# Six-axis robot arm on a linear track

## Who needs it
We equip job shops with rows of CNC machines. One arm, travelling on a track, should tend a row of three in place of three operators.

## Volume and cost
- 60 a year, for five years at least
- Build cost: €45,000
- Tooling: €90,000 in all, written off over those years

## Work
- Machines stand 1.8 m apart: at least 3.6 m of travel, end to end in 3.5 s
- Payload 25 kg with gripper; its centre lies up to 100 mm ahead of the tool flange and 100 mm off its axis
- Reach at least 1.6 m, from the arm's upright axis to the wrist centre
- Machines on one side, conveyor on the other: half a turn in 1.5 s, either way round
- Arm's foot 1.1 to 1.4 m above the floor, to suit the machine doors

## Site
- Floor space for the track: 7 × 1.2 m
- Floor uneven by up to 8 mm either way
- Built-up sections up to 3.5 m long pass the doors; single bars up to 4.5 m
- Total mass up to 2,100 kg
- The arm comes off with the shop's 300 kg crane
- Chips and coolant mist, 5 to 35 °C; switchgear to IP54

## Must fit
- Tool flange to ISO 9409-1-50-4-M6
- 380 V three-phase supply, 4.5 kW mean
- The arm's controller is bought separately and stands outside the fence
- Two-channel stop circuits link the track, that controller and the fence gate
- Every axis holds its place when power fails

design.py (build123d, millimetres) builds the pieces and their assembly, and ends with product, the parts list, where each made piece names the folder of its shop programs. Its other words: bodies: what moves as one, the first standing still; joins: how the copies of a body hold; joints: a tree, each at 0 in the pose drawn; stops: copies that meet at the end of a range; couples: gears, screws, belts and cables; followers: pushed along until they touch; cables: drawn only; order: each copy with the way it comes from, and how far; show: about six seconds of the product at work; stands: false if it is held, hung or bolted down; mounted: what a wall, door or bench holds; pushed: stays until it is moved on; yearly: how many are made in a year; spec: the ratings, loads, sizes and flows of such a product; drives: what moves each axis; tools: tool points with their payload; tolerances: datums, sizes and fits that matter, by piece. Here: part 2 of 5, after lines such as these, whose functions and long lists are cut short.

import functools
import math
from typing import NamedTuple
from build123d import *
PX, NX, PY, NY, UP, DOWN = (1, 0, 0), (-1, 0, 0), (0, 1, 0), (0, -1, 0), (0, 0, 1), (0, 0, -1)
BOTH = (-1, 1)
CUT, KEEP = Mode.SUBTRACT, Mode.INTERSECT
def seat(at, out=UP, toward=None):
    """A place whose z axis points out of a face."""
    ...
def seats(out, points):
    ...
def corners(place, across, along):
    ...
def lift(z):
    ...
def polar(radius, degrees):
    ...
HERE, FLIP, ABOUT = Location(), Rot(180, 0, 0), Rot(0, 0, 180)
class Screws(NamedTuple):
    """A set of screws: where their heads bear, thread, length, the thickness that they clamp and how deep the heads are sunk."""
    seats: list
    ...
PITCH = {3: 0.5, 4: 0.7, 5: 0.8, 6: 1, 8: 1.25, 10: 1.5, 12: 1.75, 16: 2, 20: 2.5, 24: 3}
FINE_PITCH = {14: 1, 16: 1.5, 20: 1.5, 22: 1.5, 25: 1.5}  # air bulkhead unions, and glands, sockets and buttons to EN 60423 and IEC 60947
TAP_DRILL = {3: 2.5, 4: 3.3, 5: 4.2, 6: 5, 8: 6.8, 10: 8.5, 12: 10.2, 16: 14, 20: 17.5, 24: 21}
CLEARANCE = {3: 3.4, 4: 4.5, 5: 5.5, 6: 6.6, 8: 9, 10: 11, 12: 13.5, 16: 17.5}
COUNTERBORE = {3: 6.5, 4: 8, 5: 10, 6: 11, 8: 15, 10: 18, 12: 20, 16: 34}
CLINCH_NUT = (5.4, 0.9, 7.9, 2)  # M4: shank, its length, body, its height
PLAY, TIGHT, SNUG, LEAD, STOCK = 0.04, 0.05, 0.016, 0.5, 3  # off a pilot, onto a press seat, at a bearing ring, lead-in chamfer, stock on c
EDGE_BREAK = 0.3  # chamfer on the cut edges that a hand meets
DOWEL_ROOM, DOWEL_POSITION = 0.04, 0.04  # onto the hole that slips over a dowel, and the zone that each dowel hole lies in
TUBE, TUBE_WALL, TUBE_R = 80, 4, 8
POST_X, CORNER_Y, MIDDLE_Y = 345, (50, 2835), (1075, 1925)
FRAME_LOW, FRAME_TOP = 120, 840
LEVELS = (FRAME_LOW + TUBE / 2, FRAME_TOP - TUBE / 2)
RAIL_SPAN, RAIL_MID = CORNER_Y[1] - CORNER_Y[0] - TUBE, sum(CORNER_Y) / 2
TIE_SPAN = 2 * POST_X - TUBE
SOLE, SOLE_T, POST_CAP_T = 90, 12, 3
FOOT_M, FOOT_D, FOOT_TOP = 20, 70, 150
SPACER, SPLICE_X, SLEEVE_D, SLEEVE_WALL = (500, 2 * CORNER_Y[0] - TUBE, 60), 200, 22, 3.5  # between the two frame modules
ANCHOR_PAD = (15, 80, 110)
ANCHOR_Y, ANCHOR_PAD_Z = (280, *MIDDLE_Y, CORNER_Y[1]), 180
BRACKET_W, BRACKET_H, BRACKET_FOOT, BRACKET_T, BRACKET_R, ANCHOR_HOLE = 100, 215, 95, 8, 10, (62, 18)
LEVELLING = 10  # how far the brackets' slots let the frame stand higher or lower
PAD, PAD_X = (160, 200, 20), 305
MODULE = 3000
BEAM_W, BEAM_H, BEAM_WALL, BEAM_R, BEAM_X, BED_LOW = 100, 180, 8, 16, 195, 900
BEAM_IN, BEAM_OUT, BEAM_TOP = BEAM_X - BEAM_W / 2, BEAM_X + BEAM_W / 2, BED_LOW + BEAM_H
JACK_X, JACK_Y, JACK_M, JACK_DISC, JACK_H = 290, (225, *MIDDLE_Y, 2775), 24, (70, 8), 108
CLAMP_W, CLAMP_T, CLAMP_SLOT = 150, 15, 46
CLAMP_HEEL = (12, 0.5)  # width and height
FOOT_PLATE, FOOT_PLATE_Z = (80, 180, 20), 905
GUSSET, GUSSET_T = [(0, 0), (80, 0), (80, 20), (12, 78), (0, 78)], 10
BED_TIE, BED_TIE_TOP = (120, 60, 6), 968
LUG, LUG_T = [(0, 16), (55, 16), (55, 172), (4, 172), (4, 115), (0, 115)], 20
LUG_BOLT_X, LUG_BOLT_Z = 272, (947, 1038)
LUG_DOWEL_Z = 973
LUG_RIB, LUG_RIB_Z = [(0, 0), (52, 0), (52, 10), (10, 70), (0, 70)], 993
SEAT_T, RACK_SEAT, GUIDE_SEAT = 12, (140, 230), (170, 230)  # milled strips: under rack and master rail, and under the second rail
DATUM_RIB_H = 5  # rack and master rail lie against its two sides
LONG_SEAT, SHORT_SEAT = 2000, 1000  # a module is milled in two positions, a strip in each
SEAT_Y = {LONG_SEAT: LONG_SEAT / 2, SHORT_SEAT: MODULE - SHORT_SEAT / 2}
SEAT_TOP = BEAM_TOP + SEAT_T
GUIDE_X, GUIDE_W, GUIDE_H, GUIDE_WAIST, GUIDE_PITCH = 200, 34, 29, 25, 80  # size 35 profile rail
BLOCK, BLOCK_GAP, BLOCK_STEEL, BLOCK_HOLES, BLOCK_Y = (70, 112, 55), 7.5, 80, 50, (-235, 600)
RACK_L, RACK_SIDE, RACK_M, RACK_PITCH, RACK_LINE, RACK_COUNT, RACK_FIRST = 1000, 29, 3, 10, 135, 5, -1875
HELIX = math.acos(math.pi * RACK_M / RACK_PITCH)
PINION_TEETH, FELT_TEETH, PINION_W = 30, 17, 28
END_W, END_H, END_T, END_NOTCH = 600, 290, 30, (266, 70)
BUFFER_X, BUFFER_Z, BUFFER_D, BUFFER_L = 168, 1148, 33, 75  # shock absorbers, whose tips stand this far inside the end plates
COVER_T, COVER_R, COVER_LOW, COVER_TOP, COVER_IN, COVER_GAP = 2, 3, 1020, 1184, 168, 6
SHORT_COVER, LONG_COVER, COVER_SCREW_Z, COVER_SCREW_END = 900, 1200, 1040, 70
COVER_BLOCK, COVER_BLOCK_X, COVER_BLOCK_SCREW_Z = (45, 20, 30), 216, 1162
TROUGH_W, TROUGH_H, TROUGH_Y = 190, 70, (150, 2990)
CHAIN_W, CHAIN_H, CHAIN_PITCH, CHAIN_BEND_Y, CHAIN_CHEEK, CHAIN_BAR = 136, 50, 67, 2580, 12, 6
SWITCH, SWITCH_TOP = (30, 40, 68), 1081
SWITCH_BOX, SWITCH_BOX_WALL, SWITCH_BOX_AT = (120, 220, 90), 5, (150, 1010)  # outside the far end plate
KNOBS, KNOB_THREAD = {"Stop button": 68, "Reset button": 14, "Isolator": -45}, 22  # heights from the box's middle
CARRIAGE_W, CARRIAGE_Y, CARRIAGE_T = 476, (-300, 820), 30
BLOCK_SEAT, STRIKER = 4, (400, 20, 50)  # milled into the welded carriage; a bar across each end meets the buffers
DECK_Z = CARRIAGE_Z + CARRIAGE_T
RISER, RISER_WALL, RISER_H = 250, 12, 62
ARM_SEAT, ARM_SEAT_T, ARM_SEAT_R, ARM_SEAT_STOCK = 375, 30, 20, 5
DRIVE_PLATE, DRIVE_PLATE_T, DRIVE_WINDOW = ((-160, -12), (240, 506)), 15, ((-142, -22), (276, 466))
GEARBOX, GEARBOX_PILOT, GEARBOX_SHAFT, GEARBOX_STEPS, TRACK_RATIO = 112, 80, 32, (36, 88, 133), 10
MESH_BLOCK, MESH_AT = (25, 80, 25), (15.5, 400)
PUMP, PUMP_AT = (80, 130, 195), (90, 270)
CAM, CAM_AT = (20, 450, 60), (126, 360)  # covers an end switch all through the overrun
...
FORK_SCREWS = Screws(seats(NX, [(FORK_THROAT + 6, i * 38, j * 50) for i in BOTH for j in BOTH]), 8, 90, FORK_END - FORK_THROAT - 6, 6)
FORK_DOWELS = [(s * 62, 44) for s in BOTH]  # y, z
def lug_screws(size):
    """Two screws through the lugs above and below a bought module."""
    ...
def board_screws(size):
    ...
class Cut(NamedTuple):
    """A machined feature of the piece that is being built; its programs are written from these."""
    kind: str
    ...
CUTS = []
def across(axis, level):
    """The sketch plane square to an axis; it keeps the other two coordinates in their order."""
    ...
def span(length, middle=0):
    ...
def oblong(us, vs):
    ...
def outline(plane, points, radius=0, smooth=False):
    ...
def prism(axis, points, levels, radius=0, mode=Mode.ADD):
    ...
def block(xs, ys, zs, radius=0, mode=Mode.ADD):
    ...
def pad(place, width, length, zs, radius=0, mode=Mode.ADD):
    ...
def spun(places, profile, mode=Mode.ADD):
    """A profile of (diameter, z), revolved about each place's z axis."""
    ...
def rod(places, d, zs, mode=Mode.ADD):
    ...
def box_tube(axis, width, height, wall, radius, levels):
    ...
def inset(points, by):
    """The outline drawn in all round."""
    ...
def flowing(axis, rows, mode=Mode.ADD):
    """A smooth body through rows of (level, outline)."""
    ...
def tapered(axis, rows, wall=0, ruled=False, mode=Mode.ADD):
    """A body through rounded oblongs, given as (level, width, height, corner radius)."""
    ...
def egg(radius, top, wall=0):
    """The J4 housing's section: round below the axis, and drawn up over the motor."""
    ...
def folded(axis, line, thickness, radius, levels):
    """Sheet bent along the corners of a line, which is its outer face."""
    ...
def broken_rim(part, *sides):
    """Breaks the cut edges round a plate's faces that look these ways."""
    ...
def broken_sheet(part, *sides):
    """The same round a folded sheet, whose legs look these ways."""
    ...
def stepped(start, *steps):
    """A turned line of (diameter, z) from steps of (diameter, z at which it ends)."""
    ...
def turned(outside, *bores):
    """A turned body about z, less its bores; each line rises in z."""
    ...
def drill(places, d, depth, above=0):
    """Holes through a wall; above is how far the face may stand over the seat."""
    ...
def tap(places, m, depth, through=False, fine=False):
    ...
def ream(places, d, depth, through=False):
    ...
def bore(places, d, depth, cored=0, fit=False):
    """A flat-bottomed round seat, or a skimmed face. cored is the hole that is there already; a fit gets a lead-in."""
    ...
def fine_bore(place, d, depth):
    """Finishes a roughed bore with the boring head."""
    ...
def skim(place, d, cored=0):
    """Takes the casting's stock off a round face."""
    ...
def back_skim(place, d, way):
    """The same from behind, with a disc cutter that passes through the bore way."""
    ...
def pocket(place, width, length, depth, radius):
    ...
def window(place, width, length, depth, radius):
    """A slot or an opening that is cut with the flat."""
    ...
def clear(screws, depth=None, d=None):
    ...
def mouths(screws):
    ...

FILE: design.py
def engaged(screws):
    return screws.length - screws.grip + 1.5 * PITCH[screws.m]


def tapped(screws, through=0):
    tap(mouths(screws), screws.m, through or engaged(screws), bool(through))


def involute(angle):
    return math.tan(angle) - angle


def toothed(plane, teeth, flank, turn=0):
    """A gear's outline from one flank, given as (radius, half the tooth's angle) from root to tip. A tooth lies on +x."""
    with BuildSketch(plane) as sketch:
        with BuildLine():
            edges = []
            for k in range(teeth):
                mid = turn + 360 * k / teeth
                rise, fall = ([Vector(*polar(r, mid + s * math.degrees(a))) for r, a in flank] for s in BOTH)
                edges += [Edge.make_spline(rise), Edge.make_three_point_arc(rise[-1], polar(flank[-1][0], mid), fall[-1]), Edge.make_spline(fall[::-1]),
                          Edge.make_three_point_arc(fall[0], polar(flank[0][0], mid + 180 / teeth), polar(flank[0][0], mid + 360 / teeth - math.degrees(flank[0][1])))]
            add(edges)
        make_face()
    return sketch.sketch


def spur_flank(module, teeth, helix=0, over=0):
    pitch, pressure = module * teeth / 2 / math.cos(helix), math.atan(math.tan(math.radians(20)) / math.cos(helix))
    base, half = pitch * math.cos(pressure), math.pi / 2 / teeth - BACKLASH / 2 / pitch + involute(pressure)
    return [(r, half - involute(math.acos(min(base / r, 1)))) for r in (pitch + module * h for h in (-1.25, -0.9, -0.55, -0.25, 0.1, 0.55, 1 + over))]


def hob(module, teeth, zs):
    """Cuts 20 degree involute teeth into a turned blank."""
    with BuildPart() as gaps:
        rod(Location(), module * (teeth + 4), zs)
        extrude(toothed(Plane.XY.offset(zs[0]), teeth, spur_flank(module, teeth, over=0.1)), zs[1] - zs[0], dir=UP, mode=CUT)
    add(gaps.part, mode=CUT)
    CUTS.append(Cut("hob", [], module, 0, {"teeth": teeth, "span": zs}))


def helical_gear(teeth, turn=0):
    twist = math.degrees(PINION_W * math.tan(HELIX) * math.tau / (teeth * RACK_PITCH))
    section = toothed(Plane.XY, teeth, spur_flank(RACK_M, teeth, HELIX), turn).face()
    add(Solid.extrude_linear_with_rotation(section, (0, 0, 0), (0, 0, PINION_W), twist))


# ---------------------------------------------------------------- leg frame
def make_corner_post():
    with BuildPart() as post:
        box_tube("z", TUBE, TUBE, TUBE_WALL, TUBE_R, (0, FRAME_TOP - FRAME_LOW))
    return post.part


def make_middle_post():
    with BuildPart() as post:
        box_tube("z", TUBE, TUBE, TUBE_WALL, TUBE_R, (0, LEVELS[1] - LEVELS[0] - TUBE))
    return post.part


def make_top_rail():
    with BuildPart() as rail:
        box_tube("y", TUBE, TUBE, TUBE_WALL, TUBE_R, span(RAIL_SPAN))
    return rail.part


def make_low_rail():
    with BuildPart() as rail:
        add(make_top_rail())
        drill(seats(DOWN, [(0, y - RAIL_MID, -TUBE / 2) for y in MIDDLE_Y]), FOOT_M + 4, TUBE_WALL)
    return rail.part


def make_frame_tie():
    with BuildPart() as tie:
        box_tube("x", TUBE, TUBE, TUBE_WALL, TUBE_R, span(TIE_SPAN))
    return tie.part


def make_splice_tie():
    with BuildPart() as tie:
        add(make_frame_tie())
        clear(SPLICE_BOLTS.at(Pos(0, (SPLICE_GRIP - TUBE) / 2)), TUBE, SLEEVE_D + 0.25)
    return tie.part


def make_splice_sleeve():
    with BuildPart() as tube:
        rod(HERE, SLEEVE_D, span(TUBE))
        rod(HERE, SLEEVE_D - 2 * SLEEVE_WALL, span(TUBE), CUT)
    return tube.part


def make_splice_spacer():
    with BuildPart() as spacer:
        Box(*SPACER)
        clear(SPLICE_BOLTS.at(Pos(0, (SPLICE_GRIP - SPACER[1]) / 2)), SPACER[1], 15)
    return spacer.part


def make_sole_plate():
    with BuildPart() as plate:
        block(span(SOLE), span(SOLE), (-SOLE_T, 0))
        tap([HERE], FOOT_M, SOLE_T, True)
    return plate.part


def make_post_cap():
    with BuildPart() as cap:
        block(span(TUBE - 2), span(TUBE - 2), (0, POST_CAP_T), TUBE_R - 1)
    return cap.part


def anchor_pad(zs):
    with BuildPart() as plate:
        block((-ANCHOR_PAD[0], 0), span(ANCHOR_PAD[1]), zs)
        tapped(BRACKET_BOLTS.at(lift(-ANCHOR_PAD_Z)), ANCHOR_PAD[0])
    return plate.part


def make_anchor_pad():
    return anchor_pad(span(ANCHOR_PAD[2]))


def make_short_anchor_pad():
    return anchor_pad((-ANCHOR_PAD[2] / 2, 30))


def make_anchor_bracket():
    with BuildPart() as bracket:
        folded("y", [(0, BRACKET_H), (0, 0), (BRACKET_FOOT, 0)], BRACKET_T, BRACKET_R, span(BRACKET_W))
        for place in mouths(BRACKET_BOLTS):
            window(place * lift(BRACKET_T), CLEARANCE[12], CLEARANCE[12] + 2 * LEVELLING, BRACKET_T, 6.5)
        drill([Pos(ANCHOR_HOLE[0], 0, BRACKET_T)], ANCHOR_HOLE[1], BRACKET_T)  # M16 floor anchor
    return bracket.part


def make_top_pad():
    with BuildPart() as plate:
        block(span(PAD[0]), span(PAD[1]), (-PAD[2], 0))
        tapped(CLAMP_SCREWS, PAD[2])
    return plate.part


def make_jack_clamp():
    """A strap: it bears on its heel and on the jack's base, and its screws stand between the two."""
    mouth, reach = seat((-PAD[0] / 2, 0, 0), DOWN), PAD[0] + 2 * (JACK_X - PAD_X)
    with BuildPart() as clamp:
        block(span(PAD[0]), span(CLAMP_W), (0, CLAMP_T))
        pocket(seat((-CLAMP_HEEL[0], 0, 0), DOWN), PAD[0], CLAMP_W + 24, CLAMP_HEEL[1], 11)
        pocket(mouth, reach + JACK_DISC[0] + 4, JACK_DISC[0] + 4, JACK_DISC[1], JACK_DISC[0] / 2)
        pocket(mouth * lift(-JACK_DISC[1]), reach + CLAMP_SLOT, CLAMP_SLOT, CLAMP_T - JACK_DISC[1] + 0.5, CLAMP_SLOT / 2 - 2)
        clear(CLAMP_SCREWS)
    return clamp.part


# ---------------------------------------------------------------- bed
BEAM_AT = Pos(BEAM_X, 0, BED_LOW + BEAM_H / 2)


def make_beam():
    own = BEAM_AT.inverse()
    with BuildPart() as beam:
        box_tube("y", BEAM_W, BEAM_H, BEAM_WALL, BEAM_R, span(MODULE))
        for length, places in COVERS.items():
            tapped(COVER_SCREWS[length].at(*places).at(own), BEAM_WALL)
        tapped(SWITCH_SCREWS.at(*[own * Pos(BEAM_IN, y, SWITCH_TOP) for y in SWITCH_Y]), BEAM_WALL)
    return beam.part


def make_bed_tie():
    width, height, wall = BED_TIE
    with BuildPart() as tie:
        box_tube("x", width, height, wall, 2 * wall, span(2 * BEAM_IN))
        tapped(TROUGH_SCREWS.at(lift(height / 2)), wall)
        tapped(CHAIN_FOOT_SCREWS.at(lift(height / 2)), wall)
    return tie.part


def on_seat(places, side, length, module):
    """Those of the bed's places that lie on one strip, measured from its middle."""
    middle = module * SEAT_Y[length]
    return [Pos(0, -middle, -SEAT_TOP) * p for p in places if p.position.X * side > 0 and abs(p.position.Y - middle) < length / 2]


def rail_threads(*strip):
    for length, screws in GUIDE_SCREWS.items():
        if holes := on_seat(mouths(screws.at(*GUIDES[length])), *strip):
            tap(holes, screws.m, SEAT_T, True)


def guide_seat(length):
    with BuildPart() as strip:
        block(GUIDE_SEAT, span(length), (-SEAT_T, STOCK))
        pocket(Pos(GUIDE_X, 0, STOCK), GUIDE_SEAT[1] - GUIDE_SEAT[0] + 4, length + 16, STOCK, 7)
        rail_threads(1, length, 1)
    return strip.part


def make_long_guide_seat():
    return guide_seat(LONG_SEAT)


def make_short_guide_seat():
    return guide_seat(SHORT_SEAT)


def rack_seat(length, module):
    rail_side, rack_side = GUIDE_W / 2 - GUIDE_X, RACK_M - RACK_SIDE - RACK_LINE
    with BuildPart() as strip:
        block([-x for x in RACK_SEAT], span(length), (-SEAT_T, DATUM_RIB_H + STOCK))
        for x, width in ((rail_side, -50), (rack_side, 24)):
            pocket(Pos(x + width / 2, 0, DATUM_RIB_H + STOCK), abs(width), length + 16, DATUM_RIB_H + STOCK, 7)
        pocket(Pos((rail_side + rack_side) / 2, 0, DATUM_RIB_H + STOCK), rack_side - rail_side + 2, length + 16, STOCK, 7)
        rail_threads(-1, length, module)
        tap(on_seat(mouths(RACK_SCREWS.at(*RACKS)), -1, length, module), RACK_SCREWS.m, SEAT_T, True)
        ream(on_seat([rack * p for rack in RACKS for p in RACK_DOWELS], -1, length, module), 8, SEAT_T, True)
    return strip.part


def make_long_rack_seat():
    return rack_seat(LONG_SEAT, 1)


def make_near_rack_seat():
    return rack_seat(SHORT_SEAT, -1)


def make_far_rack_seat():
    return rack_seat(SHORT_SEAT, 1)


def make_jack_plate():
    with BuildPart() as plate:
        block((0, FOOT_PLATE[0]), span(FOOT_PLATE[1]), (0, FOOT_PLATE[2]))
        tap([Pos(JACK_X - BEAM_OUT, 0, FOOT_PLATE[2])], JACK_M, FOOT_PLATE[2], True)
    return plate.part


def make_gusset():
    with BuildPart() as gusset:
        prism("z", GUSSET, span(GUSSET_T))
    return gusset.part


def make_lug():
    with BuildPart() as lug:
        prism("z", LUG, span(LUG_T))
        drill([Pos(LUG_BOLT_X - BEAM_OUT, z - BED_LOW, LUG_T / 2) for z in LUG_BOLT_Z], CLEARANCE[LUG_BOLTS.m] + 1, LUG_T)
        ream([Pos(LUG_BOLT_X - BEAM_OUT, LUG_DOWEL_Z - BED_LOW, LUG_T / 2)], 12, LUG_T, True)
    return lug.part


def make_lug_rib():
    with BuildPart() as rib:
        prism("z", LUG_RIB, span(GUSSET_T))
    return rib.part


def make_end_plate():
    notch, sill = END_NOTCH[0] / 2, END_NOTCH[1]
    with BuildPart() as plate:
        prism("y", [(-END_W / 2, 0), (END_W / 2, 0), (END_W / 2, END_H), (notch, END_H), (notch, sill), (-notch, sill), (-notch, END_H), (-END_W / 2, END_H)], (0, END_T), 10)
        broken_rim(plate, PY, NY)
        clear(END_BOLTS)
        bore([b * FLIP for b in BUFFERS], BUFFER_D + 1, END_T + 0.5)
        tapped(BUFFER_SCREWS.at(*BUFFERS))
        clear(COVER_BLOCK_SCREWS.at(*COVER_BLOCKS))
    return plate.part


def make_far_end_plate():
    with BuildPart() as plate:
        add(make_end_plate())
        tapped(SWITCH_BOX_SCREWS.at(ENDS[1].inverse() * STATION))
    return plate.part


def make_switch_plate():
    with BuildPart() as plate:
        block(span(SWITCH_BOX[0]), span(SWITCH_BOX[1]), (-CABINET_T, 0), 6)
        clear(FRONT_SCREWS)
        drill([Pos(0, KNOBS[name]) for name in ("Stop button", "Reset button")], KNOB_THREAD + 0.5, CABINET_T)  # IEC 60947 panel holes
        drill([Pos(0, KNOBS["Isolator"])], 12, CABINET_T)
        clear(ISOLATOR_SCREWS.at(Pos(0, KNOBS["Isolator"], CABINET_T - ISOLATOR_SCREWS.grip)), CABINET_T, 5)
    return plate.part


def make_cover_block():
    with BuildPart() as rest:
        block(span(COVER_BLOCK[0]), (-COVER_BLOCK[1], 0), (-COVER_BLOCK[2], 0))
        tapped(COVER_BLOCK_SCREWS, COVER_BLOCK[1])
    return rest.part


def track_cover(length):
    high = COVER_TOP - COVER_LOW
    with BuildPart() as cover:
        folded("y", [(COVER_T, 0), (COVER_T, high), (COVER_IN - BEAM_OUT, high)], COVER_T, COVER_R, span(length - COVER_GAP))
        broken_sheet(cover, UP, PX)
        clear(COVER_SCREWS[length], d=7)
    return cover.part


def make_short_cover():
    return track_cover(SHORT_COVER)


def make_long_cover():
    return track_cover(LONG_COVER)


def make_chain_trough():
    half = TROUGH_W / 2
    with BuildPart() as trough:
        folded("y", [(-half, TROUGH_H), (-half, 0), (half, 0), (half, TROUGH_H)], COVER_T, COVER_R, TROUGH_Y)
        broken_sheet(trough, PX, NX)
        clear(TROUGH_SCREWS.at(*[Pos(0, y) for y in JACK_Y]), d=8)
        clear(CHAIN_FOOT_SCREWS.at(Pos(0, JACK_Y[0], -CHAIN_BAR)), COVER_T, 8)
    return trough.part


# ---------------------------------------------------------------- carriage and cabinet
def make_carriage_plate():
    with BuildPart() as plate:
        block(span(CARRIAGE_W), CARRIAGE_Y, (-CARRIAGE_T, 0), 15)
        block(*DRIVE_WINDOW, (-CARRIAGE_T, 0), 15, CUT)
        for place in BLOCKS:
            datum = Pos(-12 * (place.position.X < 0), 0)  # the master rail's blocks lie against their seats' inner edge
            pocket(place * datum * lift(-BLOCK_SEAT) * FLIP, BLOCK[0] + 24, BLOCK[1] + 16, BLOCK_SEAT, 7)
        clear(BLOCK_SCREWS.at(*BLOCKS))
        clear(CAM_SCREWS.at(Pos(*CAM_AT, -CARRIAGE_T)))
        for screws in (DRIVE_PLATE_SCREWS, MESH_BLOCK_SCREWS.at(Pos(*MESH_AT)), SHELF_SCREWS.at(DECK.inverse() * SHELF_TOP)):
            tapped(screws, CARRIAGE_T)
        tapped(PUMP_SCREWS.at(Pos(*PUMP_AT)))
    return plate.part


def make_striker():
    with BuildPart() as bar:
        block(span(STRIKER[0]), span(STRIKER[1]), (-STRIKER[2], 0))
    return bar.part


def make_riser():
    with BuildPart() as riser:
        box_tube("z", RISER, RISER, RISER_WALL, 2 * RISER_WALL, (0, RISER_H))
    return riser.part


def make_arm_seat():
    with BuildPart() as plate:
        block(span(ARM_SEAT), span(ARM_SEAT), (-ARM_SEAT_T, ARM_SEAT_STOCK), ARM_SEAT_R)
        pocket(lift(ARM_SEAT_STOCK), ARM_SEAT + 4, ARM_SEAT + 4, ARM_SEAT_STOCK, 12)
        broken_rim(plate, UP, DOWN)
        drill(RISER_VENTS, CLEARANCE[8], ARM_SEAT_T, ARM_SEAT_STOCK)
        drill(RISER_VENTS, 20, 5, ARM_SEAT_STOCK)
        spun(RISER_VENTS, [(0, 0), (20, 0), (20, -6), (0, -12)], CUT)
        tapped(BASE_SCREWS, ARM_SEAT_T)
        ream([Pos(*p) for p in BASE_DOWELS], 12, 18)
    return plate.part


def make_drive_plate():
    with BuildPart() as plate:
        block(*DRIVE_PLATE, (0, DRIVE_PLATE_T))
        bore(DRIVE, GEARBOX_PILOT, DRIVE_PLATE_T + 0.5, fit=True)
        for place in DRIVE_PLATE_SCREWS.seats:
            pocket(place, 17, CLEARANCE[10], DRIVE_PLATE_T + 0.5, 5)
        tap([FELT * lift(DRIVE_PLATE_T)], 10, DRIVE_PLATE_T, True)
        clear(GEARBOX_SCREWS.at(DRIVE))
    return plate.part


def make_mesh_block():
    with BuildPart() as stop:
        block(span(MESH_BLOCK[0]), span(MESH_BLOCK[1]), (0, MESH_BLOCK[2]))
        clear(MESH_BLOCK_SCREWS)
        tapped(MESH_SCREW, MESH_BLOCK[0])
    return stop.part


def make_switch_vane():
    with BuildPart() as vane:
        block(span(CAM[0]), span(CAM[1]), (-CAM[2], 0))
        tapped(CAM_SCREWS)
    return vane.part


def make_shelf_post():
    with BuildPart() as post:
        box_tube("z", SHELF_POST, SHELF_POST, SHELF_POST_WALL, 8, (0, SHELF_Z - DECK_Z))
    return post.part


def make_shelf():
    with BuildPart() as shelf:
        block(span(SHELF[0]), span(SHELF[1]), (-SHELF[2], 0))
        broken_rim(shelf, UP, DOWN)
        chamfer(shelf.edges().filter_by(Axis.Z), EDGE_BREAK)
        bore(Pos(0, CABLE_HOLE_Y), CABLE_HOLE, SHELF[2] + 0.5)
        clear(SHELF_SCREWS)
        clear(CHAIN_HEAD_SCREWS)
        tapped(CABINET_SCREWS)
    return shelf.part


def vent_opening(face):
    window(face, VENT_HOLE, VENT_HOLE, CABINET_T, 4)
    drill(mouths(VENT_SCREWS.at(face)), CLINCH_NUT[0], CABINET_T)


def make_cabinet_shell():
    x, y = CABINET[0] / 2, CABINET[1] / 2
    with BuildPart() as shell:
        folded("z", [(CABINET_LIP - x, y), (-x, y), (-x, -y), (x, -y), (x, y), (x - CABINET_LIP, y)], CABINET_T, COVER_R, (CABINET_T, CABINET[2] - CABINET_T))
        drill(mouths(DOOR_SCREWS.at(DOOR_FACE)), CLINCH_NUT[0], CABINET_T)
        vent_opening(FAN_FACE)
    return shell.part


def make_cabinet_roof():
    with BuildPart() as roof:
        block(span(CABINET[0]), span(CABINET[1]), (0, CABINET_T), COVER_R + CABINET_T)
        broken_rim(roof, UP)
    return roof.part


def make_cabinet_floor():
    with BuildPart() as floor:
        block(span(CABINET[0]), span(CABINET[1]), (0, CABINET_T), COVER_R + CABINET_T)
        drill([Pos(0, CABLE_HOLE_Y, CABINET_T)], CABLE_HOLE + 10, CABINET_T)
        clear(CABINET_SCREWS)
    return floor.part


def make_cabinet_lip():
    with BuildPart() as lip:
        block(span(CABINET[0] - 2 * CABINET_LIP), (0, CABINET_LIP - CABINET_T), (-CABINET_T, 0))
    return lip.part


def make_lid_gasket():
    middle = CABINET[2] / 2
    with BuildPart() as gasket:
        block(span(CABINET[0] - 10), span(CABINET[2] - 6, middle), (0, GASKET), 4)
        block(span(CABINET[0] - 2 * CABINET_LIP), span(CABINET[2] - 2 * CABINET_LIP, middle), (0, GASKET), 4, CUT)
        clear(DOOR_SCREWS.at(lift(GASKET)), GASKET)
    return gasket.part


def make_cabinet_lid():
    with BuildPart() as lid:
        block(span(CABINET[0] - 4), (2, CABINET[2] - 2), (-CABINET_T, 0), 4)
        broken_rim(lid, UP, DOWN)
        clear(DOOR_SCREWS, CABINET_T, 5.5)
        vent_opening(Pos(*OUTLET_AT))
    return lid.part


def make_panel_bar():
    with BuildPart() as bar:
        block(span(PANEL_BAR[0]), span(PANEL_BAR[2]), (-PANEL_BAR[1], 0))
        tap([Pos(0, s.position.Y) for s in PANEL_SCREWS.seats[:2]], PANEL_SCREWS.m, PANEL_BAR[1], True)
    return bar.part


def make_mounting_panel():
    with BuildPart() as panel:
        block(span(PANEL[0]), span(PANEL[1]), (-PANEL[2], 0), 5)
        clear(PANEL_SCREWS, d=8)
        for size, at in GEAR.values():
            tapped(lug_screws(size).at(Pos(*at)), PANEL[2])
        tapped(board_screws(BRAKE_BOARD).at(Pos(*BRAKE_BOARD_AT)), PANEL[2])
    return panel.part


def bare_board(size):
    with BuildPart() as board:
        block(span(size[0]), span(size[1]), (0, BOARD_T))
        clear(board_screws(size), d=BOARD_HOLE)
    return board.part


def make_brake_board():
    return bare_board(BRAKE_BOARD)


def make_battery_board():
    return bare_board(BATTERY_BOARD)


# ---------------------------------------------------------------- arm: castings and hoods
@functools.cache
def cast_base():
    with BuildPart() as base:
        block(span(BASE_SIDE), span(BASE_SIDE), (-STOCK, BASE_PLATE_T), 26)
        tapered("z", BASE_BODY, ruled=True)
        fillet([e for z in (BASE_PLATE_T, BASE_TOP) for e in base.edges().filter_by_position(Axis.Z, z - 0.1, z + 0.1)], BLEND)
        prism("y", BASE_SHIELD, span(BASE_SHIELD_W), 8)
        prism("x", oblong(span(BASE_NECK), (10, BASE_TOP - 2)), (60, BASE_REAR + STOCK), 10)
        block(*BASE_BROW, 12)
        for rib, width in BASE_RIBS:
            prism("y", rib, span(width), 2)
        for s in BOTH:
            prism("y", oblong(*BASE_PANEL), span(10, s * BASE_SHIELD_W / 2), 12, CUT)
            prism("y", BASE_TOP_PANEL, span(6, s * BASE_SHIELD_W / 2), 3, CUT)
            prism("y", oblong(STOP_ABUTMENT, (128, BASE_TOP)), sorted((s * (STOP_SLIDE + STOP_BLOCK[1] / 2 - STOCK), s * BASE_NECK / 2)), 4)
        tapered("z", [(-STOCK, *BASE_BODY[0][1:]), (110, *BASE_BODY[1][1:]), (125, 236, 236, 60)], BASE_WALL, True, CUT)
        prism("x", oblong(span(BASE_WAY[0]), BASE_WAY[1]), (100, BASE_REAR + STOCK), 8, CUT)
        rod(HERE, J1_SEAL[0] - 6, (100, BASE_TOP), CUT)
    return base.part

def make_base():
    floor = TURRET_LOW - J1_REDUCER.face
    roof = floor - J1_REDUCER.carrier_screws.grip
    (front, _), low, wall = STOP_BLOCK[0], STOP_BLOCK[2][0], BASE_NECK / 2 - STOP_SLIDE - STOP_BLOCK[1] / 2
    with BuildPart() as base:
        add(cast_base())
        pocket(seat((0, 0, -STOCK), DOWN), BASE_SIDE + 4, BASE_SIDE + 4, STOCK, 12)
        skim(seat((0, 0, roof), DOWN), 168, J1_SEAL[0] - 6)
        ream(seats(DOWN, [(*p, 0) for p in BASE_DOWELS]), BASE_DOWEL_HOLE, 13)
        bore(lift(BASE_TOP), J1_REDUCER.carrier, BASE_TOP - floor, J1_SEAL[0] - 6, fit=True)
        bore(lift(floor), J1_SEAL[0] + 2, floor - roof + 0.5, J1_SEAL[0] - 6, fit=True)
        clear(J1_REDUCER.carrier_screws.at(J1_UNIT), BASE_TOP - roof)
        clear(BASE_SCREWS)
        pocket(Pos(front + 28, 0, BASE_TOP), 78, 2 * STOP_SLIDE + STOP_BLOCK[1], BASE_TOP - low, 10.5)
        clear(STOP_SCREW, wall)
        tapped(STOP_SCREW._replace(seats=[seat((STOP_ROD_AT[0], -BASE_NECK / 2, STOP_ROD_AT[1]), NY)], grip=0), wall)
        pocket(seat((BASE_REAR + STOCK, 0, 81), PX), BASE_NECK + 10, BASE_TOP, STOCK, 12)
        tapped(BOX_SCREWS.at(Pos(BASE_REAR, 0)))
    return base.part


@functools.cache
def cast_connector_box():
    side = [(x or -STOCK, z) for x, z in BOX_SIDE]
    with BuildPart() as box:
        prism("y", side, span(BOX_W), 2)
        pad(POWER, POWER_FLANGE[0] + 4, POWER_FLANGE[1] + 4, (-6, STOCK), 5)
        pad(POWER, *POWER_HOLE, (-12, STOCK), 4, CUT)
        prism("y", inset(BOX_SIDE, BOX_WALL), span(BOX_W - 2 * BOX_WALL), 3, CUT)
        prism("x", oblong(span(BASE_NECK - 40), (24, 124)), (-STOCK, 10), 8, CUT)
        rod(mouths(BOX_SCREWS), 16, (1, BOX_BACK - 1))
        pad(PLUG, 58, 58, (-10, -1), 6)
        rod(AIR_SEATS, 2 * AIR_THREAD[0], (-AIR_THREAD[1], -1))
        rod(mouths(lug_screws(BATTERY).at(BATTERY_SEAT)) + mouths(board_screws(BATTERY_BOARD).at(BATTERY_BOARD_SEAT)), 8, (-15, 0))
    return box.part


def make_connector_box():
    with BuildPart() as box:
        add(cast_connector_box())
        pocket(seat((-STOCK, 0, 86), NX), BOX_W + 12, 172, STOCK, 12)
        tapped(lug_screws(BATTERY).at(BATTERY_SEAT))
        tapped(board_screws(BATTERY_BOARD).at(BATTERY_BOARD_SEAT))
        clear(BOX_SCREWS)
        bore(PLUG, 38, 11)
        tapped(PLUG_SCREWS.at(PLUG), 10)
        tap(AIR_SEATS, *AIR_THREAD, True, True)
        pocket(POWER * lift(STOCK), POWER_FLANGE[0] + 16, POWER_FLANGE[1] + 16, STOCK, 12)
        tapped(POWER_SCREWS.at(POWER), POWER_AT[1] - BOX_W / 2 + BOX_WALL)
    return box.part


def hood_outline(level, wall=0, low=290):
    top = inset(HOOD + [(HOOD[-1][0], low), (HOOD[0][0] + 14, low)], wall)
    with BuildSketch(across("y", level)) as sketch:
        with BuildLine():
            Spline(*top[:-2])
            Polyline(*top[-3:], top[0])
        make_face()
    return sketch.sketch


def hood_screws():
    """Square to the hood's wall: three round its arch, and one low in its front. They go in dry, as thread lock cracks ABS."""
    middle, drawn_in = J2_MOTOR_Y - HOOD_LUG / 2, DRAFT * HOOD_LUG / 2
    edges = hood_outline(middle, drawn_in).edges()
    arch, front = edges.filter_by(GeomType.BSPLINE)[0], edges.filter_by(GeomType.LINE).sort_by(Axis.X)[0]
    places = []
    for edge, along in [(arch, along) for along in HOOD_LUG_AT] + [(front, 0.5)]:
        out = (edge % along).cross(Vector(PY))
        out *= math.copysign(1, out.dot(edge @ along - Vector(0, middle, J2_UP)))
        places.append(seat(edge @ along, tuple(out + Vector(NY) * DRAFT), edge % along))
    return Screws(places, 4, 12, HOOD_WALL, kind="Button screw")


HOOD_SCREWS = hood_screws()


def spout():
    """A cast bend on the web's far side, with a flange for the harness clamp and a flared mouth under the hood."""
    flange = HARNESS_HOLES["turret"]
    back = Plane(flange * lift(-SPOUT_FLANGE))
    bend, root = Axis(back.origin + Vector(NY) * SPOUT_BEND, back.x_dir), SPOUT_BEND - TURRET_WEB / 2
    with BuildSketch(back) as outside:
        Circle(SPOUT_D / 2)
        Rectangle(SPOUT_D, root, align=(Align.CENTER, Align.MAX))
    with BuildSketch(back) as inside:
        Circle(HARNESS_HOLE / 2)
    revolve(outside.sketch, bend, 90)
    pad(flange * Pos(0, (SPOUT_D / 2 - root) / 2), HARNESS_CLAMP[0] + 2, SPOUT_D / 2 + root + 2, (-SPOUT_FLANGE, 0), 5)
    revolve(inside.sketch, bend, 90, mode=CUT)
    rod(flange, HARNESS_HOLE, (-SPOUT_FLANGE, 0), CUT)
    spun(SPOUT_MOUTH * seat((0, 0, 0), NY), [(0, -5), (HARNESS_HOLE - 4, -5), (HARNESS_HOLE + 6, 0), (0, 0)], CUT)


def stop_lugs():
    """Each faces the shoulder buffer squarely."""
    radius, upright = math.hypot(*ARM_STOP), math.degrees(math.atan2(ARM_STOP[1], ARM_STOP[0]))
    for s, end in zip(BOTH, J2_RANGE):
        buffer = TO_SHOULDER * Rot(0, -upright - end - s * J2_OVERRUN, 0) * seat((radius, 0, 0), PY)
        pad(buffer * Pos(0, -s * (ARM_STOP_SIZE[0] + J2_LUG[1]) / 2), *J2_LUG, (J2_MOTOR_Y + 1, J2_LUG_Y), BLEND)


def grease_bosses(casting):
    """The outlets keep stock for the spot faces that their plugs seal on."""
    rod(GREASE_PORTS[casting][:2], GREASE_BOSS, (-10, 0))
    rod(GREASE_PORTS[casting][2:], GREASE_BOSS, (-10, STOCK))


@functools.cache
def cast_turret():
    barrel = TO_SHOULDER * seat((0, 0, 0), PY)
    with BuildPart() as lugs:
        rod([seat((mouth * lift(-HOOD_LUG_D / 3)).position, PY) for mouth in mouths(HOOD_SCREWS)], HOOD_LUG_D, (-HOOD_LUG / 2, HOOD_LUG))
        add(hood_body(HOOD_WALL + 0.1), mode=KEEP)  # the hood gives to what the casting strays
    with BuildPart() as turret:
        spun(HERE, [(0, TURRET_LOW - STOCK), (TURRET_D, TURRET_LOW - STOCK), (TURRET_D, 252), (TURRET_D - 30, 262), (TURRET_D - 30, 282), (TURRET_D - 6, 286), (TURRET_D - 6, TURRET_TOP - 4),
                    (TURRET_D - 14, TURRET_TOP), (0, TURRET_TOP)])
        for angle in TURRET_RIBS:
            pad(Rot(0, 0, angle) * Pos(TURRET_D / 2 - 16, 0), 24, 16, (245, 290), 4)
        pad(J1_DRIVE, MAIN_MOTOR.frame + 6, MAIN_MOTOR.frame + 6, (-STOCK, 30), 18)
        spun(J1_DRIVE, [(0, 20), (132, 20), (124, 58), (100, 72), (0, 72)])
        rod(barrel, J2_BARREL, (J2_MOTOR_Y + 1, J2_SEAT_Y + STOCK))
        prism("y", TURRET_CHEEK, (J2_MOTOR_Y + 1, J2_SEAT_Y - 4), 20)
        prism("y", TURRET_CHIN, (-62, J2_MOTOR_Y + 6), 8)
        extrude(hood_outline(J2_MOTOR_Y), TURRET_WEB, dir=PY)
        add(lugs.part)
        pad(TO_SHOULDER * J2_DRIVE, MAIN_MOTOR.frame + 6, MAIN_MOTOR.frame + 6, (-STOCK, 4), 18)
        stop_lugs()
        grease_bosses("turret")
        rod(mouths(CLIP_SCREW.at(LOOP_CLIP)), CLIP_W + 3, (-12, 0))
        rod(J1_DRIVE, PINION_ROOM[0] - 2 * STOCK, (-STOCK, PINION_ROOM[1] - STOCK), CUT)
        rod(HERE, GEAR_ROOM[0] - 2 * STOCK, (TURRET_LOW - STOCK, GEAR_ROOM[1] - STOCK), CUT)
        rod(HERE, J1_SEAL[0], (TURRET_LOW, TURRET_TOP), CUT)
        rod(barrel, J2_REDUCER.pilot - 2 * STOCK, (J2_MOTOR_Y + 25, J2_SEAT_Y + STOCK), CUT)
        rod(barrel, MAIN_MOTOR.pilot - 2 * STOCK, (J2_MOTOR_Y - STOCK, J2_SEAT_Y), CUT)
        prism("x", oblong((-48, 28), (258, 296)), (-190, -128), 10, CUT)
        rod(STOP_BOSS, STOP_PIN + 24, (-64, 0))
        rod(STOP_BOSS, STOP_PIN - 2 * STOCK - 2, (-76, 0), CUT)
        spout()
    return turret.part


def make_turret():
    j1_face, j2_face, j2_seat = J1_DRIVE * FLIP, TO_SHOULDER * J2_DRIVE * FLIP, TO_SHOULDER * J2_UNIT
    with BuildPart() as turret:
        add(cast_turret())
        skim(J1_UNIT, TURRET_D + 4, GEAR_ROOM[0] - 2 * STOCK)
        bore(J1_UNIT, GEAR_ROOM[0], GEAR_ROOM[1] - TURRET_LOW, J1_SEAL[0])
        bore(J1_UNIT, J1_REDUCER.pilot, J1_REDUCER.depth + 2, GEAR_ROOM[0], fit=True)
        tapped(J1_REDUCER.case_screws.at(J1_UNIT))
        bore(STOP_BOSS, STOP_PIN - 0.5, STOP_PIN_SEAT, STOP_PIN - 2 * STOCK - 2)
        fine_bore(STOP_BOSS, STOP_PIN, STOP_PIN_SEAT)
        drill(J1_JACKING, CLEARANCE[6], TURRET_TOP - TURRET_LOW)
        drill(J2_JACKING, CLEARANCE[6], J2_SEAT_Y - J2_MOTOR_Y)
        pocket(j1_face * lift(STOCK), MAIN_MOTOR.frame + 8, MAIN_MOTOR.frame + 8, STOCK, 12)
        bore(j1_face, *PINION_ROOM)
        bore(j1_face * lift(-PINION_ROOM[1]), 34, 12)  # room for the pinion's screw
        bore(j1_face, MAIN_MOTOR.pilot, 6, PINION_ROOM[0], fit=True)
        tapped(MAIN_MOTOR.screws.at(J1_DRIVE))
        bore(seat((0, 0, GEAR_ROOM[1]), DOWN), J1_SEAL[0] + 6, TURRET_TOP - GEAR_ROOM[1] + 0.5, J1_SEAL[0])
        bore(seat((0, 0, GEAR_ROOM[1]), DOWN), J1_SEAL[1], J1_SEAL[2], J1_SEAL[0] + 6, fit=True)
        skim(j2_seat, J2_BARREL + 4, J2_REDUCER.pilot - 2 * STOCK)
        bore(j2_seat, J2_REDUCER.pilot, J2_REDUCER.depth + 2, MAIN_MOTOR.pilot - 2 * STOCK, fit=True)
        bore(j2_seat * lift(-J2_REDUCER.depth - 2), MAIN_MOTOR.pilot, 26, MAIN_MOTOR.pilot - 2 * STOCK, fit=True)
        tapped(J2_REDUCER.case_screws.at(j2_seat))
        for hole in WEB_HOLES:
            drill([hole], CLEARANCE[6], hole.position.Y - J2_MOTOR_Y)
        tapped(HOOD_SCREWS)
        pocket(j2_face * lift(STOCK), MAIN_MOTOR.frame + 8, MAIN_MOTOR.frame + 8, STOCK, 12)
        tapped(MAIN_MOTOR.screws.at(TO_SHOULDER * J2_DRIVE))
        tapped(HARNESS_SCREWS.at(HARNESS_HOLES["turret"]), SPOUT_FLANGE)
        tapped(CLIP_SCREW.at(LOOP_CLIP))
        grease_ways("turret", (26, 26, 23, 26))
    return turret.part


def grease_ways(casting, depths):
    for outlet in GREASE_PORTS[casting][2:]:
        skim(outlet, GREASE_BOSS + 4)
    for place, depth in zip(GREASE_PORTS[casting], depths):
        drill([place], TAP_DRILL[6], depth)
        spun(place * lift(-depth), [(0, 0), (TAP_DRILL[6], 0), (TAP_DRILL[6], -1), (0, -2.5)], CUT)
        tap([place], 6, 8)


def hood_body(wall):
    (x, y, radius), (length, lean) = HOOD_DOME, HOOD_SKIRT
    with BuildPart() as body:
        with BuildSketch(Plane((x, y, J2_UP), x_dir=PY, z_dir=PX)):
            with BuildLine():
                crown = CenterArc((0, 0), radius - wall, -lean, 30 + lean)
                skirt = PolarLine(crown @ 0, length, -90 - lean)
                Polyline(crown @ 1, (0, (crown @ 1).Y), (0, (skirt @ 1).Y), skirt @ 1)
            make_face()
        revolve(axis=Axis((x, y, 0), UP))
        loft([hood_outline(J2_MOTOR_Y + wall - y, wall + (y - wall) * DRAFT) for y in (0, 150, 300)], mode=KEEP)
        sides = body.faces().filter_by(GeomType.BSPLINE).edges()
        fillet([edge for kind in (GeomType.SPHERE, GeomType.CONE) for edge in body.faces().filter_by(kind).edges() if edge in sides and edge.center().Z > HOOD_HEM[0][1]], HOOD_ROUND - wall)
    return body.part


def below_hem():
    with BuildPart() as below:
        loft([outline(across("y", J2_MOTOR_Y - y), inset(HOOD_HEM + [(220, 250), (-220, 250)], -y * SHUT_OFF)) for y in (-10, 300)])
    return below.part


@functools.cache
def moulded_hood():
    with BuildPart() as seam:
        loft([outline(across("y", J2_MOTOR_Y - y), oblong(HOOD_SEAM_X, span(SEAM[0] / 2 + y * DRAFT, J2_UP + 5))) for y in (-1, 300)])
        add(hood_body(SEAM[1]), mode=CUT)
    with BuildPart() as hood:
        add(hood_body(0))
        add(hood_body(HOOD_WALL), mode=CUT)
        add(seam.part, mode=CUT)
        add(below_hem(), mode=CUT)
    return hood.part


def make_shoulder_hood():
    with BuildPart() as hood:
        add(moulded_hood())
        drill(HOOD_SCREWS.seats, CLEARANCE[HOOD_SCREWS.m], HOOD_WALL + 1, 1)
    return hood.part


def arm_hubs():
    """For the shoulder and the elbow end: the reducer, its seat, the cap's name, and the cap's outside and opening."""
    return [(reducer, lift(z) * unit, name, d, opening) for reducer, unit, (name, (z, d, opening)) in zip((J2_REDUCER, J3_REDUCER), (J2_UNIT, J3_UNIT), ARM_CAPS.items())]


def arm_pads():
    return [Pos(x, ARM_FACE - ARM_PAD[2], z) * Rot(0, lean, 0) * seat((0, 0, 0), NY) for x, z, lean in ARM_PADS]


@functools.cache
def cast_upper_arm():
    hub, wall, top = J2_REDUCER.carrier + 2 * HUB_RIM, ARM_FACE + ARM_WALL - J2_SEAT_Y, J2_REDUCER.face + J2_REDUCER.carrier_screws.grip + STOCK
    with BuildPart() as room:
        flowing("y", [(y, inset(ARM_EDGE, by)) for y, by in ARM_ROOM])
        spun(J2_UNIT, [(0, wall), (hub + 2 * HUB_TAPER, wall), (hub, top), (0, top)], CUT)
    with BuildPart() as arm:
        flowing("y", [(y, inset(ARM_EDGE, by)) for y, by in ARM_CROWN])
        fillet(arm.faces().filter_by(GeomType.PLANE).edges(), 2 * BLEND)
        add(room.part, mode=CUT)
        for reducer, unit, name, d, opening in arm_hubs():
            rod(unit, reducer.carrier + 2 * HUB_RIM, (reducer.face - 2, reducer.face + reducer.carrier_screws.grip + STOCK))
            rod(ARM_CAP_SEATS[name], d, (-24, STOCK))
            rod(ARM_CAP_SEATS[name], opening - 2 * STOCK, (-25, STOCK), CUT)
            rod(unit, 60, (0, 80), CUT)
        for place in arm_pads():
            pad(place, *ARM_PAD[:2], (-ARM_PAD[2] - 2, 0), 5)
        rod(seat((ARM_STOP[0], ARM_FACE, ARM_STOP[1]), NY), 30, (-16, -2))
        rod(seats(NY, [(x, ARM_FACE, z) for x, z in CORE_HOLES]), CORE_PLUG - 10, (-ARM_WALL - 1, 1), CUT)
        crescent = Plane(lift(UPPER_ARM) * Rot(0, -J3_STOP_ARC[0], 0))
        revolve(outline(crescent, oblong(J3_STOP_R, (J3_STOP_Y, ARM_FACE + ARM_WALL - 1)), BLEND), Axis((0, 0, UPPER_ARM), NY), J3_STOP_ARC[1] - J3_STOP_ARC[0])
    return arm.part


def make_upper_arm():
    with BuildPart() as arm:
        add(cast_upper_arm())
        for reducer, unit, name, d, opening in arm_hubs():
            recess = (unit * lift(reducer.face)).position.Y - ARM_FACE
            bore(unit * lift(reducer.face - recess) * FLIP, reducer.carrier, recess, 60, fit=True)
            drill([s * FLIP for s in mouths(reducer.carrier_screws.at(unit))], CLEARANCE[reducer.carrier_screws.m], reducer.carrier_screws.grip + STOCK)
            skim(ARM_CAP_SEATS[name], d + 4, opening - 2 * STOCK)
            bore(ARM_CAP_SEATS[name], opening, 25, opening - 2 * STOCK, fit=True)
            skim(unit * lift(reducer.face + reducer.carrier_screws.grip), opening - 4, 60)
            tapped(ARM_CAP_SCREWS[name].at(ARM_CAP_SEATS[name]))
        bore(seats(NY, [(x, ARM_FACE, z) for x, z in CORE_HOLES]), CORE_PLUG, 6, CORE_PLUG - 10, fit=True)
        tap([p * Pos(0, s * 28) for p in arm_pads() for s in BOTH], 6, ARM_PAD[2] + ARM_WALL, True)  # for the user's cable clamps
        tap(seats(PY, [(x, ARM_BACK, z) for x, z in CORE_HOLES]), 8, ARM_WALL, True)  # for the user's equipment
        tap([seat((ARM_STOP[0], ARM_FACE, ARM_STOP[1]), NY)], ARM_STOP_STUD[0], 16, True)
    return arm.part


def arm_cap(name, clamp):
    """The harness passes through its middle, on the joint's axis"""
    _, d, opening = ARM_CAPS[name]
    with BuildPart() as cap:
        turned([*stepped(-3, (opening - 0.2, 0), (d, 4)), (d - 32, 4), (d - 56, ARM_CAP_H)], stepped(-3, (opening - 8, ARM_CAP_FLOOR), (HARNESS_HOLE, ARM_CAP_H)))
        clear(ARM_CAP_SCREWS[name])
        tapped(HARNESS_SCREWS.at(clamp), ARM_CAP_H - ARM_CAP_FLOOR)
    return cap.part


def make_shoulder_cap():
    return arm_cap("Shoulder cap", lift(ARM_CAP_FLOOR) * FLIP)


def make_elbow_cap():
    return arm_cap("Elbow cap", lift(ARM_CAP_H))


def harness_entry():
    """A cored bend from the harness clamp into the elbow's hollow."""
    mouth = Plane(ENTRY_MOUTH)
    with BuildSketch(mouth) as way:
        Circle(HARNESS_HOLE / 2)
    revolve(way.sketch, Axis(mouth.origin + mouth.x_dir * ENTRY_BEND, -mouth.y_dir), 90, mode=CUT)


@functools.cache
def cast_elbow():
    j3 = seat((0, 0, 0), PY)
    with BuildPart() as elbow:
        flowing("y", [(y, inset(ELBOW_EDGE, by)) for y, by in ELBOW_CROWN])
        flowing("x", [(x, egg(r, top)) for x, r, top in J4_HOOD])
        rod(j3, J3_REDUCER.outer + 5, (J3_SEAT_Y - 10, J3_SEAT_Y + STOCK))
        pad(Pos(-212, 0, J4_UP) * Rot(58, 0, 0), 44, 46, (80, 95), 5)  # seat for the user's equipment
        pad(Pos(*ELBOW_PAD_AT), ELBOW_PAD, ELBOW_PAD, (-42, 0), 6)
        rod(seat(TOOL_SOCKET_AT, NX), 40, (-26, 0))
        rod(seats(NX, AIR_FITTINGS), 2 * AIR_THREAD[0], (-28, 0))
        grease_bosses("elbow")
        prism("y", ELBOW_ROOM, (ELBOW_SIDE + 10, J3_SEAT_Y - 12), 8, CUT)
        rod(J3_PIN, 38, (-44, STOCK))
        spun(j3, [(0, ELBOW_SIDE), (MOTOR_WELL[0], ELBOW_SIDE), (MOTOR_WELL[0], ELBOW_SIDE + 16), (MOTOR_WELL[1], ELBOW_SIDE + 40), (MOTOR_WELL[1], J3_MOTOR_Y - 12),
                  (MOTOR_WELL[1] - 18, J3_MOTOR_Y - STOCK), (0, J3_MOTOR_Y - STOCK)], CUT)
        rod(j3, J3_MOTOR.pilot - 2 * STOCK, (0, J3_SEAT_Y), CUT)
        rod(j3, J3_REDUCER.pilot - 2 * STOCK, (J3_MOTOR_Y + 21, J3_SEAT_Y + STOCK), CUT)
        flowing("x", [(J4_MOTOR_X + STOCK, egg(83, 126, 7)), (J4_HOOD_X + STOCK + 1, egg(84, 131, 7))], CUT)
        rod(mouths(J4_COVER_SCREWS), 13, (J4_MOTOR_X - J4_HOOD_X, STOCK))
        rod(J4_UNIT, J4_REDUCER.pilot - 2 * STOCK, (J4_SEAT_X - J4_WALL_X + STOCK, STOCK), CUT)
        rod(seat((ELBOW_WINDOW[0], ELBOW_SIDE, ELBOW_WINDOW[1]), NY), ELBOW_WINDOW[2], (-14, 1), CUT)
        rod(seat((-60, -15, 15), NX), 44, (0, 60), CUT)  # cable ways to the J3 motor and up to J4
        rod(Pos(-203, 0) * Rot(0, 0, 90), 32, (100, 150), CUT)
        harness_entry()
    return elbow.part


def make_elbow():
    j3_face, j4_face, j4_back = J3_DRIVE * FLIP, J4_DRIVE * FLIP, seat((J4_MOTOR_X, 0, J4_UP), PX)
    with BuildPart() as elbow:
        add(cast_elbow())
        skim(J3_UNIT, J3_REDUCER.outer + 9, J3_REDUCER.pilot - 2 * STOCK)
        skim(J3_PIN, 42)
        ream([J3_PIN], 20, J3_PIN_SEAT)
        bore(J3_UNIT, J3_REDUCER.pilot, J3_REDUCER.depth + 2, J3_MOTOR.pilot - 2 * STOCK, fit=True)
        bore(J3_UNIT * lift(-J3_REDUCER.depth - 2), J3_MOTOR.pilot, 22, J3_MOTOR.pilot - 2 * STOCK, fit=True)
        tapped(J3_REDUCER.case_screws.at(J3_UNIT))
        tapped(J3_MOTOR.screws.at(J3_DRIVE))
        back_skim(j3_face, MOTOR_WELL[0] - 8, J3_MOTOR.pilot)
        skim(J4_UNIT, J4_REDUCER.outer + 23, J4_REDUCER.pilot - 2 * STOCK)
        bore(J4_UNIT, J4_REDUCER.pilot, J4_WALL_X - J4_SEAT_X, fit=True)
        tapped(J4_REDUCER.case_screws.at(J4_UNIT))
        drill(J4_JACKING, CLEARANCE[6], J4_MOTOR_X + STOCK - J4_SEAT_X)
        drill([seat(TOOL_SOCKET_AT, NX)], 20 - FINE_PITCH[20], 40)
        tap([seat(TOOL_SOCKET_AT, NX)], 20, 14, fine=True)  # M20 x 1.5, EN 60423
        drill(seats(NX, AIR_FITTINGS), AIR_THREAD[0] - FINE_PITCH[AIR_THREAD[0]], 44)
        tap(seats(NX, AIR_FITTINGS), AIR_THREAD[0], AIR_THREAD[1] + 3, fine=True)
        pocket(seat((J4_HOOD_X + STOCK, 0, J4_UP + 24), PX), 174, 219, STOCK, 60)
        pocket(j4_face * lift(STOCK), WRIST_MOTOR.frame + 6, WRIST_MOTOR.frame + 6, STOCK, 11)
        bore(j4_face, WRIST_MOTOR.pilot, 31, fit=True)
        bore(j4_face * lift(-31), 22, 8)
        tapped(WRIST_MOTOR.screws.at(J4_DRIVE))
        skim(j4_back, J4_SEAL[1] + 12)
        bore(j4_back, J4_SEAL[0] + 5, J4_MOTOR_X - J4_WALL_X + 0.5)
        bore(j4_back, J4_SEAL[1], J4_SEAL[2], J4_SEAL[0] + 5, fit=True)
        tapped(J4_COVER_SCREWS)
        tapped(J3_COVER_SCREWS)
        tapped(SIDE_COVER_SCREWS)
        tapped(HARNESS_SCREWS.at(HARNESS_HOLES["elbow"]))
        grease_ways("elbow", (28, 32, 28, 32))
        tap(corners(Pos(*ELBOW_PAD_AT), 64, 64), 6, 10)  # for the user's equipment
    return elbow.part


def cover_with_wells(outer, room, screws):
    """A printed shell whose screws sit in wells."""
    with BuildPart() as hollow:
        add(room)
        rod(mouths(screws), COUNTERBORE[screws.m] + 6, (-2, screws.grip + screws.sink), CUT)
    with BuildPart() as cover:
        add(outer)
        add(hollow.part, mode=CUT)
        rod(screws.seats, COUNTERBORE[screws.m] + 0.5, (0, screws.sink), CUT)
        rod(screws.seats, CLEARANCE[screws.m] + 0.3, (-screws.grip - 1, 0), CUT)
    return cover.part


def open_well(screws, place, height, way):
    with BuildSketch(Plane(place * lift(height))) as notch:
        SlotCenterPoint(polar(COUNTERBORE[screws.m], way), (0, 0), COUNTERBORE[screws.m] + 0.5)
    extrude(notch.sketch, screws.sink, dir=Plane(place).z_dir, mode=CUT)


def elbow_hood_body(wall):
    rows = [(y, f, [(J3_COVER_PEAK + (x - J3_COVER_PEAK) * f, z * f) for x, z in J3_COVER]) for y, f in J3_COVER_CROWN]
    with BuildPart() as body:
        flowing("y", [(y + wall / HOOD_WALL + (1 - f) * wall * 1.2, inset(edge, wall * f)) for y, f, edge in rows])
        split(bisect_by=J3_COVER_FACET.offset(-wall), keep=Keep.BOTTOM)
    return body.part


def make_elbow_hood():
    (tip, level), (x, z, lean) = J3_COVER[5], J3_COVER_SEAM
    with BuildPart() as seams:
        block((tip - 5, x - 55), (J3_COVER_CROWN[-1][0], ELBOW_SIDE - 2), (level + 1, level + 1 + SEAM[0]))
        pad(seat((x, ELBOW_SIDE, z), NY) * Rot(0, 0, lean), 84, SEAM[0], (10, 100))
        add(elbow_hood_body(SEAM[1]), mode=CUT)
    with BuildPart() as outer:
        add(elbow_hood_body(0))
        add(seams.part, mode=CUT)
    with BuildPart() as hood:
        add(cover_with_wells(outer.part, elbow_hood_body(HOOD_WALL), J3_COVER_SCREWS))
        open_well(J3_COVER_SCREWS, J3_COVER_SCREWS.seats[-1], *J3_COVER_NOTCH)
    return hood.part


def make_j4_hood():
    with BuildPart() as outer:
        flowing("x", [(x, egg(r, top)) for x, r, top in J4_COVER])
    with BuildPart() as room:
        flowing("x", [(x - 1 - k / 2, egg(r, top, HOOD_WALL)) for k, (x, r, top) in enumerate(J4_COVER)])
    with BuildPart() as hood:
        add(cover_with_wells(outer.part, room.part, J4_COVER_SCREWS))
        for place, way in zip(J4_COVER_SCREWS.seats, J4_COVER_NOTCH[1]):
            open_well(J4_COVER_SCREWS, place, J4_COVER_NOTCH[0], way)
    return hood.part


def make_harness_cover():
    def faceted(wall):
        with BuildPart() as body:
            loft([outline(across("y", y), inset(points, wall)) for y, points in ((ELBOW_SIDE + wall / 3, SIDE_COVER), (-98 + wall / 2, SIDE_COVER), (SIDE_COVER_Y + wall, SIDE_COVER_TOP))], ruled=True)
        return body.part

    with BuildPart() as cover:
        add(cover_with_wells(faceted(0), faceted(HOOD_WALL), SIDE_COVER_SCREWS))
        flowing("x", [(x, egg(84, 131, -1)) for x in (J4_SEAT_X, J4_END_X + 2)], CUT)
    return cover.part


@functools.cache
def cast_forearm():
    axis, (waist_x, waist_d), front = seat((0, 0, 0), PX, DOWN), FOREARM_WAIST, FORK_END
    flare_x, width, height, corner = FOREARM_FLARE[0]
    with BuildPart() as forearm:
        spun(axis, [(0, waist_x), (waist_d - 3, waist_x), (waist_d, waist_x + 3), (ROOT_D, ROOT_X - 2), (ROOT_D - 4, ROOT_X), (ROOT_D - 4, ROOT_X + STOCK), (0, ROOT_X + STOCK)])
        prism("y", FOREARM_PAD + [(x, -z) for x, z in FOREARM_PAD[::-1]], span(ROOT_D))
        for s in BOTH:
            block((waist_x, ROOT_X + STOCK), span(20, s * (FOREARM_FLAT + 10)), span(ROOT_D), mode=CUT)
        tapered("x", FOREARM_FLARE)
        prism("x", oblong(span(width), span(height)), (front - STOCK, flare_x), corner)
        spun(axis, [(0, waist_x), (waist_d - 14, waist_x), (2 * (FOREARM_FLAT - FOREARM_WALL), ROOT_X - FOREARM_FLANGE - 12), (ROOT_PILOT - 2 * STOCK, ROOT_X - FOREARM_FLANGE),
                    (ROOT_PILOT - 2 * STOCK, ROOT_X + STOCK), (0, ROOT_X + STOCK)], CUT)
        tapered("x", FOREARM_FLARE, FOREARM_WALL + 1, mode=CUT)
        prism("x", inset(oblong(span(width), span(height)), FOREARM_WALL + 1), (front + FOREARM_FLANGE, flare_x), corner - FOREARM_WALL - 1, CUT)
        prism("x", oblong(span(130), span(62)), (front - STOCK, flare_x), 28, CUT)  # way for the wrist's cables and their plugs
        rod(axis, 84, (front - STOCK, flare_x), CUT)
    return forearm.part


def make_forearm():
    rear, front = seat((ROOT_X, 0, 0), PX), seat((FORK_END, 0, 0), NX)
    with BuildPart() as forearm:
        add(cast_forearm())
        skim(rear, ROOT_D + 4, ROOT_PILOT - 2 * STOCK)
        bore(rear, ROOT_PILOT, 6, ROOT_PILOT - 2 * STOCK, fit=True)
        tapped(ROOT_SCREWS.at(ROOT))
        pocket(front * lift(STOCK), FORK_FLANGE[0] + 6, FORK_FLANGE[1] + 9, STOCK, 12)
        tapped(FORK_SCREWS, FOREARM_FLANGE)
        ream(seats(NX, [(FORK_END, *p) for p in FORK_DOWELS]), 6 + DOWEL_ROOM, 10)
    return forearm.part

def make_forearm_root():
    floor = J4_REDUCER.face + J4_REDUCER.carrier_screws.grip
    rear = J4_REDUCER.face - GEAR_RECESS
    with BuildPart() as root:
        turned(stepped(rear, (ROOT_D, ROOT_L), (ROOT_PILOT - 2 * PLAY, ROOT_L + 4)), stepped(rear, (J4_REDUCER.carrier, J4_REDUCER.face), (J4_SEAL[0] + 2, floor), (ROOT_BORE, ROOT_L + 4)))
        clear(J4_REDUCER.carrier_screws)
        clear(ROOT_SCREWS)
        for s in BOTH:
            side = seat((0, s * FOREARM_FLAT, (rear + ROOT_L) / 2), (0, s, 0))
            pocket(side * lift(ROOT_D / 2 - FOREARM_FLAT), 64, ROOT_L + 6, ROOT_D / 2 - FOREARM_FLAT, 11)
            pocket(side * Pos(0, s * 18), 22, 34, 2, 7)  # seat for the user's cable clamp
            tap([side * Pos(0, s * 18, -2)], 6, 9)
    return root.part
